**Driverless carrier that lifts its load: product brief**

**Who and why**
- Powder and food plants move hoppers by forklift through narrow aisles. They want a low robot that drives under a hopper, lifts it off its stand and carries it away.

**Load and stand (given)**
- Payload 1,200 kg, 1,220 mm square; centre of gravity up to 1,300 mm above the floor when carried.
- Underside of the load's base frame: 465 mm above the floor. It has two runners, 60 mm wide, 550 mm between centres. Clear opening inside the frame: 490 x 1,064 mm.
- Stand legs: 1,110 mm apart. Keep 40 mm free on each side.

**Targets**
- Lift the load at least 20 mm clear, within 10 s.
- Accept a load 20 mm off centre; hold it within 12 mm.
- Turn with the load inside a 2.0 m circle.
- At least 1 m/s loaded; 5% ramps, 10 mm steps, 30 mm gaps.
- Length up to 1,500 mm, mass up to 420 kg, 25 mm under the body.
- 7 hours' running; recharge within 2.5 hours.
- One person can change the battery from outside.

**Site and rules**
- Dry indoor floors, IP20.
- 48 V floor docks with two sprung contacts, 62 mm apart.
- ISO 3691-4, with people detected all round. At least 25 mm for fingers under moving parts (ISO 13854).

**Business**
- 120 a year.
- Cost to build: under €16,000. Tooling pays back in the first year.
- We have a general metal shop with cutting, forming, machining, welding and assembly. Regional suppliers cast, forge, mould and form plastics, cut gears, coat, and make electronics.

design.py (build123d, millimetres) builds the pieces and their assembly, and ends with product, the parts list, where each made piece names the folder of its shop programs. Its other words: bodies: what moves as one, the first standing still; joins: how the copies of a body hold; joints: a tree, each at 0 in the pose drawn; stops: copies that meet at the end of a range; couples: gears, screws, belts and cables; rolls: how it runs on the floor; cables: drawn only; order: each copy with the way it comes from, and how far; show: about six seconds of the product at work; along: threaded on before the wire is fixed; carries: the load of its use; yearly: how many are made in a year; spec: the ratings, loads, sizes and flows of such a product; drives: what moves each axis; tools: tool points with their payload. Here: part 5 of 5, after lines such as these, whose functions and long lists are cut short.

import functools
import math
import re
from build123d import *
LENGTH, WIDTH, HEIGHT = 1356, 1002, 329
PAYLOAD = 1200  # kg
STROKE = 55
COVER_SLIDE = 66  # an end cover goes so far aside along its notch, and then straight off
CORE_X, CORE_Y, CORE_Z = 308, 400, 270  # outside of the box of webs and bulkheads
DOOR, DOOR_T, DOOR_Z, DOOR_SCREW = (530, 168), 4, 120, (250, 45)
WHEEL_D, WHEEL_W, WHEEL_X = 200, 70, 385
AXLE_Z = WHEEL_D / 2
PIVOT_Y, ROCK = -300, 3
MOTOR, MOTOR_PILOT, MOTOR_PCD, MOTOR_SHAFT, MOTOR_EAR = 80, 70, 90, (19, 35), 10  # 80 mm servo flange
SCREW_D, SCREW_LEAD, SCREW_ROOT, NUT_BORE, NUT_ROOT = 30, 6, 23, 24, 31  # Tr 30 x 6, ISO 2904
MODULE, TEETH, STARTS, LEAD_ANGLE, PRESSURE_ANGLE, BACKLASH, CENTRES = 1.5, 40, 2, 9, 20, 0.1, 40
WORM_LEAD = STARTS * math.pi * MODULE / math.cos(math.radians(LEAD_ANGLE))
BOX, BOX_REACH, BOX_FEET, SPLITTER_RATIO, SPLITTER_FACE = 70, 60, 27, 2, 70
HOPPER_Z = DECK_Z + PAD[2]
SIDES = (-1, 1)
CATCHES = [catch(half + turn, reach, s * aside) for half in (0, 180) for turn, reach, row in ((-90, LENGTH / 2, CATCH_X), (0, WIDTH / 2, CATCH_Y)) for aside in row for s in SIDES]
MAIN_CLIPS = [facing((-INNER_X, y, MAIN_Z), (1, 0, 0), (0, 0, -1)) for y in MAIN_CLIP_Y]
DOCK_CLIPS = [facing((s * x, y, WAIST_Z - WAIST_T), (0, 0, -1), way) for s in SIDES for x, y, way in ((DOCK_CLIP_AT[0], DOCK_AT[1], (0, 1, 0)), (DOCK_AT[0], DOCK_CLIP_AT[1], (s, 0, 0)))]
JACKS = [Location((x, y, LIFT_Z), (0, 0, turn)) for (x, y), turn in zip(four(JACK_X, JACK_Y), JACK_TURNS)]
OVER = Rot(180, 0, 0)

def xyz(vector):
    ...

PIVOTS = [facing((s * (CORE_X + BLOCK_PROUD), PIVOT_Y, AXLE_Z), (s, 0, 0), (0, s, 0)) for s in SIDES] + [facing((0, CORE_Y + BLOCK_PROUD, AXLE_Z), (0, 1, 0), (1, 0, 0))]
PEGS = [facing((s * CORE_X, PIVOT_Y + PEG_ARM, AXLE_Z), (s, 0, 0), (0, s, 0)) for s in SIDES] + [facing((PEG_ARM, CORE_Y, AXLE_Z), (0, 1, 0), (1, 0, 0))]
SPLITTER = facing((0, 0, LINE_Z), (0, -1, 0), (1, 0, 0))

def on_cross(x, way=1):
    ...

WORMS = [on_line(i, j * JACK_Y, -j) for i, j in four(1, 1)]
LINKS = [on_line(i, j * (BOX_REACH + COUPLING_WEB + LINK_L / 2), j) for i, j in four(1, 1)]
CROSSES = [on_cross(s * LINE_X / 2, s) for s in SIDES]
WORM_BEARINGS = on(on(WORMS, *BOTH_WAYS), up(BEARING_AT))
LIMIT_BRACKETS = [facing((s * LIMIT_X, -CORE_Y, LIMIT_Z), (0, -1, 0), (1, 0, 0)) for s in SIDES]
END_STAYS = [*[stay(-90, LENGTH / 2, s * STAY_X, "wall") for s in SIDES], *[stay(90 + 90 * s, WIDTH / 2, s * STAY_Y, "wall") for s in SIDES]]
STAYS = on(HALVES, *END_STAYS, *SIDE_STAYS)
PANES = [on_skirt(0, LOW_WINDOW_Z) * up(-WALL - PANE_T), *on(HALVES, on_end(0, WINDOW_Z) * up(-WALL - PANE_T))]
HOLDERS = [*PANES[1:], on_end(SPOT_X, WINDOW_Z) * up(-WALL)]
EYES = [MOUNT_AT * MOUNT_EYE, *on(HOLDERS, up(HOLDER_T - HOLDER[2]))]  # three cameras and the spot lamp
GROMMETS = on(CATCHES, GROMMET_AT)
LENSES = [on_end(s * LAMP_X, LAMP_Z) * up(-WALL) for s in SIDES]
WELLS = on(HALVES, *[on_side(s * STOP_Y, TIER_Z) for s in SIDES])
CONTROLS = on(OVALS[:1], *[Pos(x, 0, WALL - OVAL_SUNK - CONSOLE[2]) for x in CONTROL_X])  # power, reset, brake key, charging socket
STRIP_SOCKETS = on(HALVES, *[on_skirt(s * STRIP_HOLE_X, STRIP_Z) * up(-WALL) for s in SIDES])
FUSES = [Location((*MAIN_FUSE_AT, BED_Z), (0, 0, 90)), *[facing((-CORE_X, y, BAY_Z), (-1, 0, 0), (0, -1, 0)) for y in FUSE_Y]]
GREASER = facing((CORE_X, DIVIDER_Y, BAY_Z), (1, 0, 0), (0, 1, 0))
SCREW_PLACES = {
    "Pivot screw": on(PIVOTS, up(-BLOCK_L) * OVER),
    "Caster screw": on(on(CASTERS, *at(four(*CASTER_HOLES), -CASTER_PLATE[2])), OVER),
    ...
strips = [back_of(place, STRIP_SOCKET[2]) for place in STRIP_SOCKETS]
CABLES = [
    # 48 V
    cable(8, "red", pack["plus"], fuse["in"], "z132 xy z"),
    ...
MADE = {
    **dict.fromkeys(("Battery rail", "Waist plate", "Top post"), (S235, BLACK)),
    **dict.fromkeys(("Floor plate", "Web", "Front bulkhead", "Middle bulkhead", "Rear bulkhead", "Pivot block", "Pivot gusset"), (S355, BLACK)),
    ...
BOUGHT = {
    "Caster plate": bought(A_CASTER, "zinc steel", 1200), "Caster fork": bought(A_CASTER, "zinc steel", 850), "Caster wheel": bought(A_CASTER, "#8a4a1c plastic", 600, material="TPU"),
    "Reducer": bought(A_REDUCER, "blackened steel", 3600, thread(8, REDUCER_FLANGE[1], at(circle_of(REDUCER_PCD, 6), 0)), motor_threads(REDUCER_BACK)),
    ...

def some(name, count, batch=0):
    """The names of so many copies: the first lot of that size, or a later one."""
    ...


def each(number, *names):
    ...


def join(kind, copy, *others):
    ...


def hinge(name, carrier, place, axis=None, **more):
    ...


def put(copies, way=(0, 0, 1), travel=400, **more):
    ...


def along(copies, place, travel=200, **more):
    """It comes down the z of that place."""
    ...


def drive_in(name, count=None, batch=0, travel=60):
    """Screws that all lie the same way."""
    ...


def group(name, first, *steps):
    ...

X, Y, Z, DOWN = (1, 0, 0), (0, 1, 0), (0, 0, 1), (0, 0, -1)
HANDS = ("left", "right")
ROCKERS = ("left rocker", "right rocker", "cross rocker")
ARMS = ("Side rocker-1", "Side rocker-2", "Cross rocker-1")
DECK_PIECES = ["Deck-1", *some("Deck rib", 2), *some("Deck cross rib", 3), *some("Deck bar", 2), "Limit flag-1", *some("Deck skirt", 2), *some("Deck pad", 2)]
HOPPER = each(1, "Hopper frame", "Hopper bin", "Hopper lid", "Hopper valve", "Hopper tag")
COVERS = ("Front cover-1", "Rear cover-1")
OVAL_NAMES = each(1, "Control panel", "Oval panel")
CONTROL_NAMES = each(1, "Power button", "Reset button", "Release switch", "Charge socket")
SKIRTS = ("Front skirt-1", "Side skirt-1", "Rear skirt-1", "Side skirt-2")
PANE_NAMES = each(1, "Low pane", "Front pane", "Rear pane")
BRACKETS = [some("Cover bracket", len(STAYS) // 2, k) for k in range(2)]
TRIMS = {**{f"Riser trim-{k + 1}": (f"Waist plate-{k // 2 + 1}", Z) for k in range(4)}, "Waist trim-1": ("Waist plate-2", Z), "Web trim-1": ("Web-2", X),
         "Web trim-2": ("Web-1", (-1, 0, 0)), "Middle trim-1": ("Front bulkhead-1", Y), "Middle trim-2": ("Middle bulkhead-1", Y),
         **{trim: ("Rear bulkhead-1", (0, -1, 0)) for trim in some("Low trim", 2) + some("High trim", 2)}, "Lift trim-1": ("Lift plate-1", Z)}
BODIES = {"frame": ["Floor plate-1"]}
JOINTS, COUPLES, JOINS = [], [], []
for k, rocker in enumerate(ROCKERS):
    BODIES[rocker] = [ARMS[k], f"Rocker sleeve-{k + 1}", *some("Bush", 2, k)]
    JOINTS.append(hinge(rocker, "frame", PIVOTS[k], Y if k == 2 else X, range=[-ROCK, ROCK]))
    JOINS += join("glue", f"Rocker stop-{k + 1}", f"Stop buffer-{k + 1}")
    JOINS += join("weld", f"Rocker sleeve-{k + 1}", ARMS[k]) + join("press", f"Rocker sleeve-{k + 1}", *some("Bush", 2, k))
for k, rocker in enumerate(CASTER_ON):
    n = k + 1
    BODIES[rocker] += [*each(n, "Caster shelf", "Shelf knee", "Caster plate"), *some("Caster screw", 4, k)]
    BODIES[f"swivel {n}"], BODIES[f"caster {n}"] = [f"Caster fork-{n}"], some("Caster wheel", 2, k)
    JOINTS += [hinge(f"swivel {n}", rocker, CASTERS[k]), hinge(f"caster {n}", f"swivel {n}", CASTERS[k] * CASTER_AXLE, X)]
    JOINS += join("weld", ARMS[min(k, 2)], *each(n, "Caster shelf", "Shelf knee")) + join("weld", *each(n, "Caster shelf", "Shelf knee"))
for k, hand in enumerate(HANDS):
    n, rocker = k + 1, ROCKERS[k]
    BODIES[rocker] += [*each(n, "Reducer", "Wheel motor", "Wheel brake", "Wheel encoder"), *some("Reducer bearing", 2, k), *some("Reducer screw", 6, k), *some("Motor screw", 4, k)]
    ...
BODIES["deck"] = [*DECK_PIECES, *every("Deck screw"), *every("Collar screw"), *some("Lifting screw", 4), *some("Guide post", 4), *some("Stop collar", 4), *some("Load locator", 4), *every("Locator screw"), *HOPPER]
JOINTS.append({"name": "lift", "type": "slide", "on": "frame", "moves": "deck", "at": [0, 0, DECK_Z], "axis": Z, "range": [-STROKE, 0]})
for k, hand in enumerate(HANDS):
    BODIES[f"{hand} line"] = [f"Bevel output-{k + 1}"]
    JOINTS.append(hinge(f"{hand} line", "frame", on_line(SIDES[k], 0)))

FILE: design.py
for k in range(4):
    n, line = k + 1, f"{HANDS[k % 2]} line"
    BODIES[f"nut {n}"] = [*each(n, "Lifting nut", "Worm wheel"), f"Key-{16 + n}", *some("Thrust race", 2, k)]
    BODIES[line] += [*each(n, "Worm", "Link shaft"), *some("Coupling", 2, k), *some("Key", 2, k), f"Key-{12 + n}", *some("Bearing inner", 2, k)]
    JOINTS.append(hinge(f"nut {n}", "frame", JACKS[k]))
    COUPLES.append({"follows": f"nut {n}", "drive": "lift", "ratio": -360 / SCREW_LEAD, "between": each(n, "Lifting nut", "Lifting screw")})
    JOINS += join("press", f"Guide housing-{n}", f"Guide bush-{n}") + join("press", "Lift plate-1", *some("Jack dowel", 2, k))
    # The bearings' seats are k6, a light fit, and their shoulders carry the load
    JOINS += join("press", f"Lifting nut-{n}", *some("Thrust race", 2, k))
    JOINS += join("press", f"Worm-{n}", *some("Bearing inner", 2, k)) + join("snap", f"Jack housing-{n}", *some("Circlip", 2, k))
BODIES["cross line"] = ["Splitter output-1", *some("Bevel input", 2), *some("Cross shaft", 2), *some("Coupling", 4, 2), *some("Key", 4, 2)]
BODIES["lift rotor"] = each(1, "Lift rotor", "Splitter input")
JOINTS += [hinge("cross line", "frame", on_cross(0)), hinge("lift rotor", "frame", SPLITTER, Y)]
# The couples run from the deck back to the motor, each joint after one other; the rear worms and the left bevel box mesh too
COUPLES += [{"follows": f"{hand} line", "drive": f"nut {k + 1}", "ratio": SIDES[k] * TEETH / STARTS, "between": each(k + 1, "Worm", "Worm wheel")} for k, hand in enumerate(HANDS)]
COUPLES += [{"follows": "cross line", "drive": "right line", "ratio": 1, "between": each(2, "Bevel input", "Bevel output"), "unit": True},
            {"follows": "lift rotor", "drive": "cross line", "ratio": SPLITTER_RATIO, "between": each(1, "Splitter input", "Splitter output"), "unit": True}]

BULKHEADS = each(1, "Front bulkhead", "Middle bulkhead", "Rear bulkhead")
JOINS += join("weld", "Floor plate-1", *some("Web", 2), *BULKHEADS, *some("Pivot gusset", 2), *some("Battery rail", 2))
for n in (1, 2):
    JOINS += join("weld", f"Web-{n}", *BULKHEADS, *some("Waist plate", 2), *each(3 - n, "Pivot block", "Rocker stop")) + join("weld", f"Pivot block-{n}", "Middle bulkhead-1")
    JOINS += join("weld", f"Pivot gusset-{n}", "Rear bulkhead-1", "Pivot block-3") + join("weld", f"Waist plate-{n}", BULKHEADS[2 * n - 2], *some("Top post", 6, n - 1))
    JOINS += join("weld", f"Deck rib-{n}", *some("Deck cross rib", 3), *some("Deck bar", 2))
    JOINS += join("glue", f"Side cover-{n}", OVAL_NAMES[n - 1], *some("Stop well", 2, n - 1)) + join("glue", COVERS[n - 1], PANE_NAMES[n])
    JOINS += join("glue", SKIRTS[2 * n - 2], *each(n, "Left strip", "Right strip"), *some("Strip socket", 2, n - 1))
    JOINS += join("glue", f"Cable duct-{n}", *some("Waist plate", 2))
    carriers = [COVERS[n - 1]] * len(END_STAYS) + [OVAL_NAMES[n - 1], *some("Stop well", 2, n - 1)]
    JOINS += [[bracket, carrier, "glue"] for bracket, carrier in zip(BRACKETS[n - 1], carriers)]
JOINS += [[trim, plate, "snap"] for trim, (plate, _) in TRIMS.items()]
JOINS += join("weld", "Rear bulkhead-1", "Pivot block-3", "Rocker stop-3") + join("weld", "Top plate-1", "Hatch frame-1", *some("Top rib", 2))
JOINS += join("weld", "Deck bar-1", "Limit flag-1") + join("press", "Camera mount-1", *some("Mount dowel", 2))
for k in range(len(CATCHES)):
    JOINS += join("snap", *each(k + 1, "Hem grommet", "Hem bracket", "Hem stud")) + join("glue", SKIRTS[k // 4], f"Hem stud-{k + 1}")
JOINS += join("weld", "Deck-1", *DECK_PIECES[1:-2]) + join("glue", "Deck-1", *DECK_PIECES[-2:]) + join("rests", "Hopper frame-1", *DECK_PIECES[-2:])
JOINS += join("glue", "Front skirt-1", "Low pane-1") + join("glue", "Front cover-1", *some("Lamp lens", 2), "Camera holder-3")
JOINS += [[pane, f"Camera holder-{k + 1}", "glue"] for k, pane in enumerate(PANE_NAMES[1:])]
RAIL_UNITS = each(1, "Converter", "Terminals", "Safety PLC", "Network switch", "Speed monitor", "Release battery")
JOINS += join("snap", "DIN rail-1", *RAIL_UNITS)


def frame_steps():
    yield {"put": ["Floor plate-1"]}
    yield put(some("Battery rail", 2))
    yield put(BULKHEADS)
    yield put(some("Web", 2))
    yield put(some("Pivot gusset", 2))
    for k, pivot in enumerate(PIVOTS):
        yield along(f"Pivot block-{k + 1}", pivot, 300)
    for k, s in enumerate(SIDES):
        yield put(f"Waist plate-{k + 1}", (0, s, 0), 700)
    yield put(some("Top post", 12))
    for k, peg in enumerate(PEGS):
        yield along(f"Rocker stop-{k + 1}", peg, 300)
    for k, peg in enumerate(PEGS):
        yield along(f"Stop buffer-{k + 1}", peg, 60)
    yield from [put(trim, way, 25) for trim, (plate, way) in TRIMS.items() if plate != "Lift plate-1"]
    yield along(some("Main clip", 2), MAIN_CLIPS[0], 30)
    yield along(some("Dock clip", 4), DOCK_CLIPS[0], 30)
    yield from [drive_in("Clip screw", 2, k, 30) for k in range(3)]
    yield put("Earth strap-1", Y, 300, path=[[0, 0, 30], [0, 300, 0]])
    yield drive_in("Strap screw")


def rocker_steps(k):
    n, pivot = k + 1, PIVOTS[k]
    shelves, knees = (some(name, 2, 1) if k == 2 else each(n, name) for name in ("Caster shelf", "Shelf knee"))
    steps = [along(f"Rocker sleeve-{n}", pivot * OVER), put(shelves, (0, -1, 0) if k < 2 else DOWN), put(knees), along(f"Bush-{2 * n - 1}", pivot * OVER), along(f"Bush-{2 * n}", pivot)]
    if k < 2:
        steps += [along([*each(n, "Reducer", "Reducer output", "Reducer input"), *some("Reducer bearing", 2, k)], pivot * OVER), drive_in("Reducer screw", 6, k),
                  along(each(n, "Wheel motor", "Wheel rotor", "Wheel brake", "Wheel encoder"), pivot * OVER), drive_in("Motor screw", 4, k, 200)]
    yield group(ROCKERS[k], ARMS[k], *steps)
    yield along(f"@{ROCKERS[k]}", pivot, 500)
    yield along(f"Pivot pin-{n}", pivot, 400)
    yield drive_in("Pivot screw", 1, k)
    yield along(f"Grease nipple-{n}", pivot, 40)
    if k < 2:
        yield group(f"wheel {n}", f"Wheel hub-{n}", along(f"Tyre-{n}", pivot))  # the tyre is moulded on, not slid on
        yield {"put": [f"@wheel {n}"], "path": [[SIDES[k] * 50, 0, 0], [0, 0, -WHEEL_D - 20]]}
        yield drive_in("Wheel screw", 6, k, 150)


def jack_steps(k):
    n, worm = k + 1, WORMS[k]
    washers, races = some("Thrust washer", 2, k), some("Thrust race", 2, k)
    ends = [step for m in (1, 2) for step in (along(each(2 * k + m, "Bearing inner", "Bearing outer"), WORM_BEARINGS[2 * k + m - 1]), along(f"Circlip-{2 * k + m}", WORM_BEARINGS[2 * k + m - 1]))]
    # Both shaft washers are pressed on at the bench, with the nut's other end on the anvil; the housing washers are only laid in.
    nut = group(f"wheel and nut {n}", f"Lifting nut-{n}", put(f"Key-{16 + n}", -Plane(JACKS[k]).x_dir, 50), put(f"Worm wheel-{n}", DOWN, 80), put(races[0], DOWN, 80), put(races[1], Z, 80))
    return group(f"jack {n}", f"Jack housing-{n}", put(washers[0]), nut, put(f"@wheel and nut {n}"), along(f"Worm-{n}", worm, 100, lead=round(WORM_LEAD, 4), at=xyz(worm.position)), *ends,
                 put(washers[1]), put(f"Hose fitting-{n}"), put(f"Jack cap-{n}"), drive_in("Cap screw", 4, k), put(f"Key-{12 + n}", -Plane(worm).x_dir, 50))


def shaft_steps(name, k, first, place, couplings):
    """A shaft with its keys, between its two couplings."""
    yield group(f"{name} {k + 1}", f"{name}-{k + 1}", put(some("Key", 2, first), -Plane(place).x_dir, 50))
    yield from [along(copy, place, 450) for copy in (couplings[0], f"@{name} {k + 1}", couplings[1])]


def lift_steps():
    yield put("Lift trim-1", Z, 25)
    yield put(each(1, "Splitter", "Splitter input", "Splitter output"))
    yield drive_in("Gearbox screw", 4)
    yield {"put": each(1, "Lift motor", "Lift rotor", "Lift brake", "Lift encoder"), "path": [[0, MOTOR_SHAFT[1] + 5, 0], [0, 0, 200]]}
    yield drive_in("Motor screw", 4, 2, 200)
    for k, cross in enumerate(CROSSES):
        yield from shaft_steps("Cross shaft", k, 4 + k, cross, some("Coupling", 2, 4 + k))
        yield along(each(k + 1, "Bevel box", "Bevel input", "Bevel output"), cross, 300)
        yield drive_in("Gearbox screw", 4, k + 1)
    for k, link in enumerate(LINKS):
        yield from shaft_steps("Link shaft", k, k, link, some("Coupling", 2, k))
        yield jack_steps(k)
        yield along(f"@jack {k + 1}", link)
        yield put(some("Jack dowel", 2, k), DOWN, 40)
        yield drive_in("Jack screw", 4, k)
        yield put(f"Lifting screw-{k + 1}", Z, 25 * SCREW_LEAD, lead=SCREW_LEAD, at=xyz(JACKS[k].position))
        yield group(f"guide {k + 1}", f"Guide housing-{k + 1}", put(f"Guide bush-{k + 1}"))
        yield put(f"@guide {k + 1}")
    yield drive_in("Guide screw", travel=200)
    yield put(some("Stop collar", 4), DOWN)
    yield drive_in("Collar screw")


def electric_steps():
    yield put(some("Cable duct", 2), (0, -1, 0), 900)
    units = [*some("Servo drive", 3), *some("Contactor", 3), *some("Bus block", 2), *each(1, "Brake chopper", "Precharge resistor")]
    yield group("power tray", "Heat plate-1", put(units), drive_in("Unit screw", travel=100))
    yield put("@power tray")
    yield drive_in("Tray screw")
    yield put(each(1, "Speaker", "Brake resistor"))
    yield from map(drive_in, ("Speaker screw", "Resistor screw"))
    yield put("Fuse-1")
    yield along(each(1, "Charge fuse", "Control fuse", "Socket fuse"), FUSES[1])
    yield from [drive_in("Fuse screw", 2, k) for k in range(len(FUSES))]
    yield along("Grease divider-1", GREASER)
    yield drive_in("Divider screw")
    yield along("Grease nipple-4", GREASER, 40)
    yield put("Battery socket-1")
    yield drive_in("Socket screw")
    yield group("charger", "Charge block-1", put(some("Charge contact", 2), DOWN, 40), *[put(some(name, 2), Z, 40) for name in ("Charge terminal", "Cable lug")], drive_in("Contact screw"))
    yield {"put": ["@charger"], "path": [[0, 0, 20], [0, 200, 0]]}
    yield drive_in("Block screw")
    yield put(["Controller-1", "DIN rail-1", *some("Standoff", 4), *some("Aerial", 2)])
    yield put("IO board-1")
    yield from map(drive_in, ("Controller screw", "Rail screw", "Board screw"))
    yield put(RAIL_UNITS)
    for k in range(2):
        yield group(f"scanner {k + 1}", each(k + 1, "Scanner", "Scanner hood"), along(f"Scanner bracket-{k + 1}", SCREW_PLACES["Scanner screw"][2 * k]), drive_in("Scanner screw", 2, k, 90))
        yield put(f"@scanner {k + 1}")
    yield group("isolator", "Isolator bracket-1", put(each(1, "Isolator", "Isolator knob")), drive_in("Isolator screw"))
    yield put("@isolator")
    yield drive_in("Foot screw", travel=150)


def top_steps():
    for k, bracket in enumerate(LIMIT_BRACKETS):
        yield group(f"limit {k + 1}", f"Switch bracket-{k + 1}", *[along(f"{name}-{k + 1}", bracket, 60) for name in ("Limit switch", "Switch nut")])
        yield along(f"@limit {k + 1}", bracket, 60)
    yield drive_in("Switch screw")
    yield group("top", "Top plate-1", put(["Hatch frame-1", *some("Top rib", 2)], DOWN))
    yield put("@top")
    yield drive_in("Top screw")
    yield put(["Hatch-1", *some("Lift housing", 2)])
    yield from map(drive_in, ("Hatch screw", "Housing screw"))
    yield group("deck", "Deck-1", put(some("Deck rib", 2), DOWN), put(some("Deck bar", 2), DOWN), put("Limit flag-1", DOWN), put(some("Deck cross rib", 3) + some("Deck skirt", 2), DOWN),
                put(some("Load locator", 4)), drive_in("Locator screw"), put(some("Deck pad", 2)), put(some("Guide post", 4), DOWN), drive_in("Deck screw", 4, 1))
    yield put("@deck")
    yield drive_in("Deck screw", 4)  # then the posts' screws are tightened, once the posts have found their bushes


def eye_steps(k, name):
    yield group(f"eye {k + 1}", f"Camera holder-{k + 1}", along(name, HOLDERS[k], 60), drive_in("Camera screw", 2, k))
    yield along(f"@eye {k + 1}", HOLDERS[k] * OVER, 60)

def cover_steps():
    """The covers and the battery go on last, so each comes off again with the top plate and the deck in place."""
    def glaze(k):
        return along(PANE_NAMES[k], PANES[k] * OVER, 40)

    def camera(k):
        return glaze(k), *eye_steps(k - 1, f"Camera-{k + 1}")

    def studs(k):
        return along(some("Hem stud", 4, k), GROMMETS[4 * k] * OVER, 40)

    def strips(k):
        return put(each(k + 1, "Left strip", "Right strip"), (0, SIDES[k], 0)), along(some("Strip socket", 2, k), STRIP_SOCKETS[2 * k] * OVER, 40)

    def brackets(k, first, last):
        return [put(BRACKETS[k][n], -Plane(STAYS[k * len(BRACKETS[k]) + n]).x_dir, 60) for n in range(first, last)]

    lamps = [along(some("Lamp lens", 2), LENSES[0] * OVER, 40), along(some("Lamp board", 2), LENSES[0] * OVER, 40), drive_in("Lamp screw", travel=30)]
    yield group("front cover", COVERS[0], *camera(1), *eye_steps(2, "Spot lamp-1"), *lamps, *brackets(0, 0, len(END_STAYS)))
    yield group("rear cover", COVERS[1], *camera(2), *brackets(1, 0, len(END_STAYS)))
    for k, end in enumerate(("front", "rear")):
        yield {"put": [f"@{end} cover"], "path": [[-SIDES[k] * COVER_SLIDE, SIDES[k] * COVER_SLIDE, 0], [0, SIDES[k] * 300, 0]]}
    controls = [along(CONTROL_NAMES, CONTROLS[0], 80), along(some("Panel nut", 4, 1), CONTROLS[0] * OVER, 80)]
    for k, s in enumerate(SIDES):
        n, well = k + 1, WELLS[2 * k]
        yield group(f"side cover {n}", f"Side cover-{n}", along([OVAL_NAMES[k], *some("Stop well", 2, k)], well * OVER, 60), *brackets(k, len(END_STAYS), len(BRACKETS[k])),
                    along([*some("Stop button", 2, k), *some("Stop head", 2, k)], well, 80), along(some("Panel nut", 2, k), well * OVER, 80), along(some("Stop contacts", 2, k), well * OVER, 80),
                    *([] if k else controls))
        yield put(f"@side cover {n}", (-s, 0, 0))
    yield drive_in("Cover screw", travel=150)
    yield put("Battery-1", (0, -1, 0), 600)
    yield {"put": ["Battery door-1"], "turn": {"at": [0, -CORE_Y - DOOR_T, DOOR_Z - DOOR[1] / 2], "axis": list(X), "angle": 60},
           "path": [[0, 0, 40], [0, -400, 0]]}  # tipped, to pass between the hem brackets and the waist plate's tabs
    yield from [drive_in(name, travel=300) for name in ("Door screw", "Battery screw")]
    yield group("low camera", "Camera mount-1", put(some("Mount dowel", 2), Z, 20), along("Camera-1", EYES[0], 60), drive_in("Low camera screw"))
    yield {"put": ["@low camera"], "path": [[0, 0, 10], [0, -200, 0]]}
    yield drive_in("Mount screw")
    yield group("skirt 1", SKIRTS[0], glaze(0), *strips(0), studs(0))
    yield group("skirt 3", SKIRTS[2], *strips(1), studs(2))
    yield from [group(f"skirt {k + 1}", SKIRTS[k], studs(k)) for k in (1, 3)]
    for k in range(len(SKIRTS)):
        yield put(f"@skirt {k + 1}", Plane(CATCHES[4 * k]).x_dir)
        yield drive_in("Skirt screw", 2, k, 90)


def hem_steps():
    for k, grommet in enumerate(GROMMETS):
        yield group(f"catch {k + 1}", f"Hem bracket-{k + 1}", put(f"Hem grommet-{k + 1}", Plane(grommet).y_dir, 30))
        yield put(f"@catch {k + 1}", Z, 20)
    yield drive_in("Bracket screw")


def all_steps():
    yield from frame_steps()
    for k in range(3):
        yield from rocker_steps(k)
    for k in range(4):
        yield put([*each(k + 1, "Caster plate", "Caster fork"), *some("Caster wheel", 2, k)], DOWN, 200)
    yield drive_in("Caster screw", travel=150)
    yield from hem_steps()
    yield from electric_steps()
    yield group("lift unit", "Lift plate-1", *lift_steps())
    yield put("@lift unit")
    yield drive_in("Lift plate screw")
    yield from top_steps()
    yield from cover_steps()
    yield put(HOPPER)


WHEEL_TORQUE, WHEEL_PEAK, TOP_SPEED = 80, 200, 1200  # N m at 94% through the reducer; mm/s
LIFT_FORCE, LIFT_PEAK, LIFT_SPEED = 18000, 45000, 7.5  # N, from 2.4 N m through 40:1 and the screws at 18%, though the drive is set to give 17 kN at most; mm/s

product = {
    "name": "Lifting AMR, 1200 kg",
    "yearly": 120,
    "pieces": {**{name: {"folder": name.lower().replace(" ", "_"), "material": material, "finish": finish} for name, (material, finish) in MADE.items()}, **BOUGHT},
    "bodies": BODIES,
    "joins": JOINS,
    "joints": JOINTS,
    "stops": [{"joint": rocker, "at": s * ROCK, "between": [ARMS[k], f"Stop buffer-{k + 1}"]} for k, rocker in enumerate(ROCKERS) for s in SIDES],
    "couples": COUPLES,
    "drives": [*[{"joint": f"{hand} wheel", "by": each(k + 1, "Wheel motor", "Wheel rotor"), "rated": WHEEL_TORQUE, "peak": WHEEL_PEAK,
                  "speed": round(math.degrees(TOP_SPEED / AXLE_Z)), "brake": True} for k, hand in enumerate(HANDS)],
               {"joint": "lift", "by": each(1, "Lift motor", "Lift rotor"), "rated": LIFT_FORCE, "peak": LIFT_PEAK, "speed": LIFT_SPEED, "brake": True}],
    "tools": [{"on": "Deck-1", "at": [0, 0, HOPPER_Z], "payload_kg": PAYLOAD}],
    "rolls": {"along": [0, -1, 0], "wheels": [*[[f"{hand} wheel", f"Tyre-{k + 1}"] for k, hand in enumerate(HANDS)], *[[f"caster {k + 1}", *some("Caster wheel", 2, k)] for k in range(4)]]},
    # 48 V: battery, 54 Ah, 100 A and 160 A for 10 s; through the 100 A fuse beside its socket, the isolator and contactors K1 and K2 to the two bus blocks, on 16 mm2 (110 A). The resistor bridges K2 for precharge.
    # Both wheels take 54 A at their rated torque and 130 A at their peak, with the 24 V side. What a full pack refuses of a stop's 1.1 kJ, the chopper on the bus burns in its resistor, on 6 mm2.
    # The power button closes the battery's own main switch; the controller opens it over CAN once it has shut down, also when the charge runs low, and the pack opens it when CAN stays silent.
    # The isolator is for service. Every branch lies behind it, so it leaves only the lead from the main fuse live, until the pack has heard no CAN for two minutes and opens its main switch.
    # A dock or a plug in the socket feeds in behind it and keeps the robot live, CAN too, so for any service the robot is first moved off the dock and unplugged.
    # For work on that lead the pack is slid out too.
    # 48 V charging, through the isolator and the main fuse: 27 A from the two contacts in the floor through K3 and a 40 A fuse, on 10 mm2, or 20 A from the panel's socket through a 30 A fuse, on 6 mm2,
    # which also wakes a flat pack. K3 closes only in the dock, so the plus contact is dead elsewhere. A plug in the socket opens its pilot contact, and the PLC holds the torque off.
    # 24 V: the converter, 10 A, from behind the isolator through the control fuse, on 2.5 mm2; its fused terminals feed the PLC, the switch, the controller, the I/O board and the release battery, on two cores each.
    # 24 V reserve: the release battery. The key switch puts it on both wheel brakes, 1 A, through the drives' release inputs, so that a dead robot can be pushed;
    # the key's second contact, on a cable of its own, opens an input of the PLC, which holds the torque off and K1 and K2 open until the key is turned back and reset is pressed.
    # 5 V and 3.3 V: each drive for its encoder, the controller's USB ports for the cameras, the I/O board for its own logic.
    # Motors: each has its own drive (30 A, 70 A peak, fed on 10 mm2), with one cable each for the three phases on 4 mm2, the 24 V brake and the encoder.
    # CAN runs from the controller through the I/O board and the three drives to the battery.
    # The PLC takes the four stop buttons and both scanners on two channels, the reset button, the limit switches, the brake key and the socket's pilot, and feeds those that need 24 V.
    # Its speed monitor takes the second channel of both wheel encoders; by their speed and direction the PLC picks the scanners' fields, and stops on overspeed.
    # It drives the coils of K1 to K3 and each drive's safe stop, whose cable also brings the 24 V for the drive's logic and brake.
    # A stop is of category 1: the motors brake at 1 m/s2, watched by the monitor; at standstill, or after 1.5 s, the torque goes off, K1 and K2 open and the brakes fall in.
    # The I/O board switches the two lamps, the spot lamp and the four strips; the controller drives the speaker. There is no fan.
    "cables": CABLES,
    "order": list(all_steps()),
    "show": [{"move": {"lift": -STROKE}, "seconds": 1.5}, {"light": True, "seconds": 0.5}, {"move": {"lift": 0}, "seconds": 1.5}, {"move": {"roll": 900}, "seconds": 2}, {"move": {"lift": -STROKE}, "seconds": 1.5}],
    "carries": [{"on": some("Deck pad", 2), "newtons": round(PAYLOAD * 9.81)}],
    "spec": {"size": [WIDTH, LENGTH, None], "grams": 390000, "volts": 48, "run_hours": 7, "ip": 20},
}
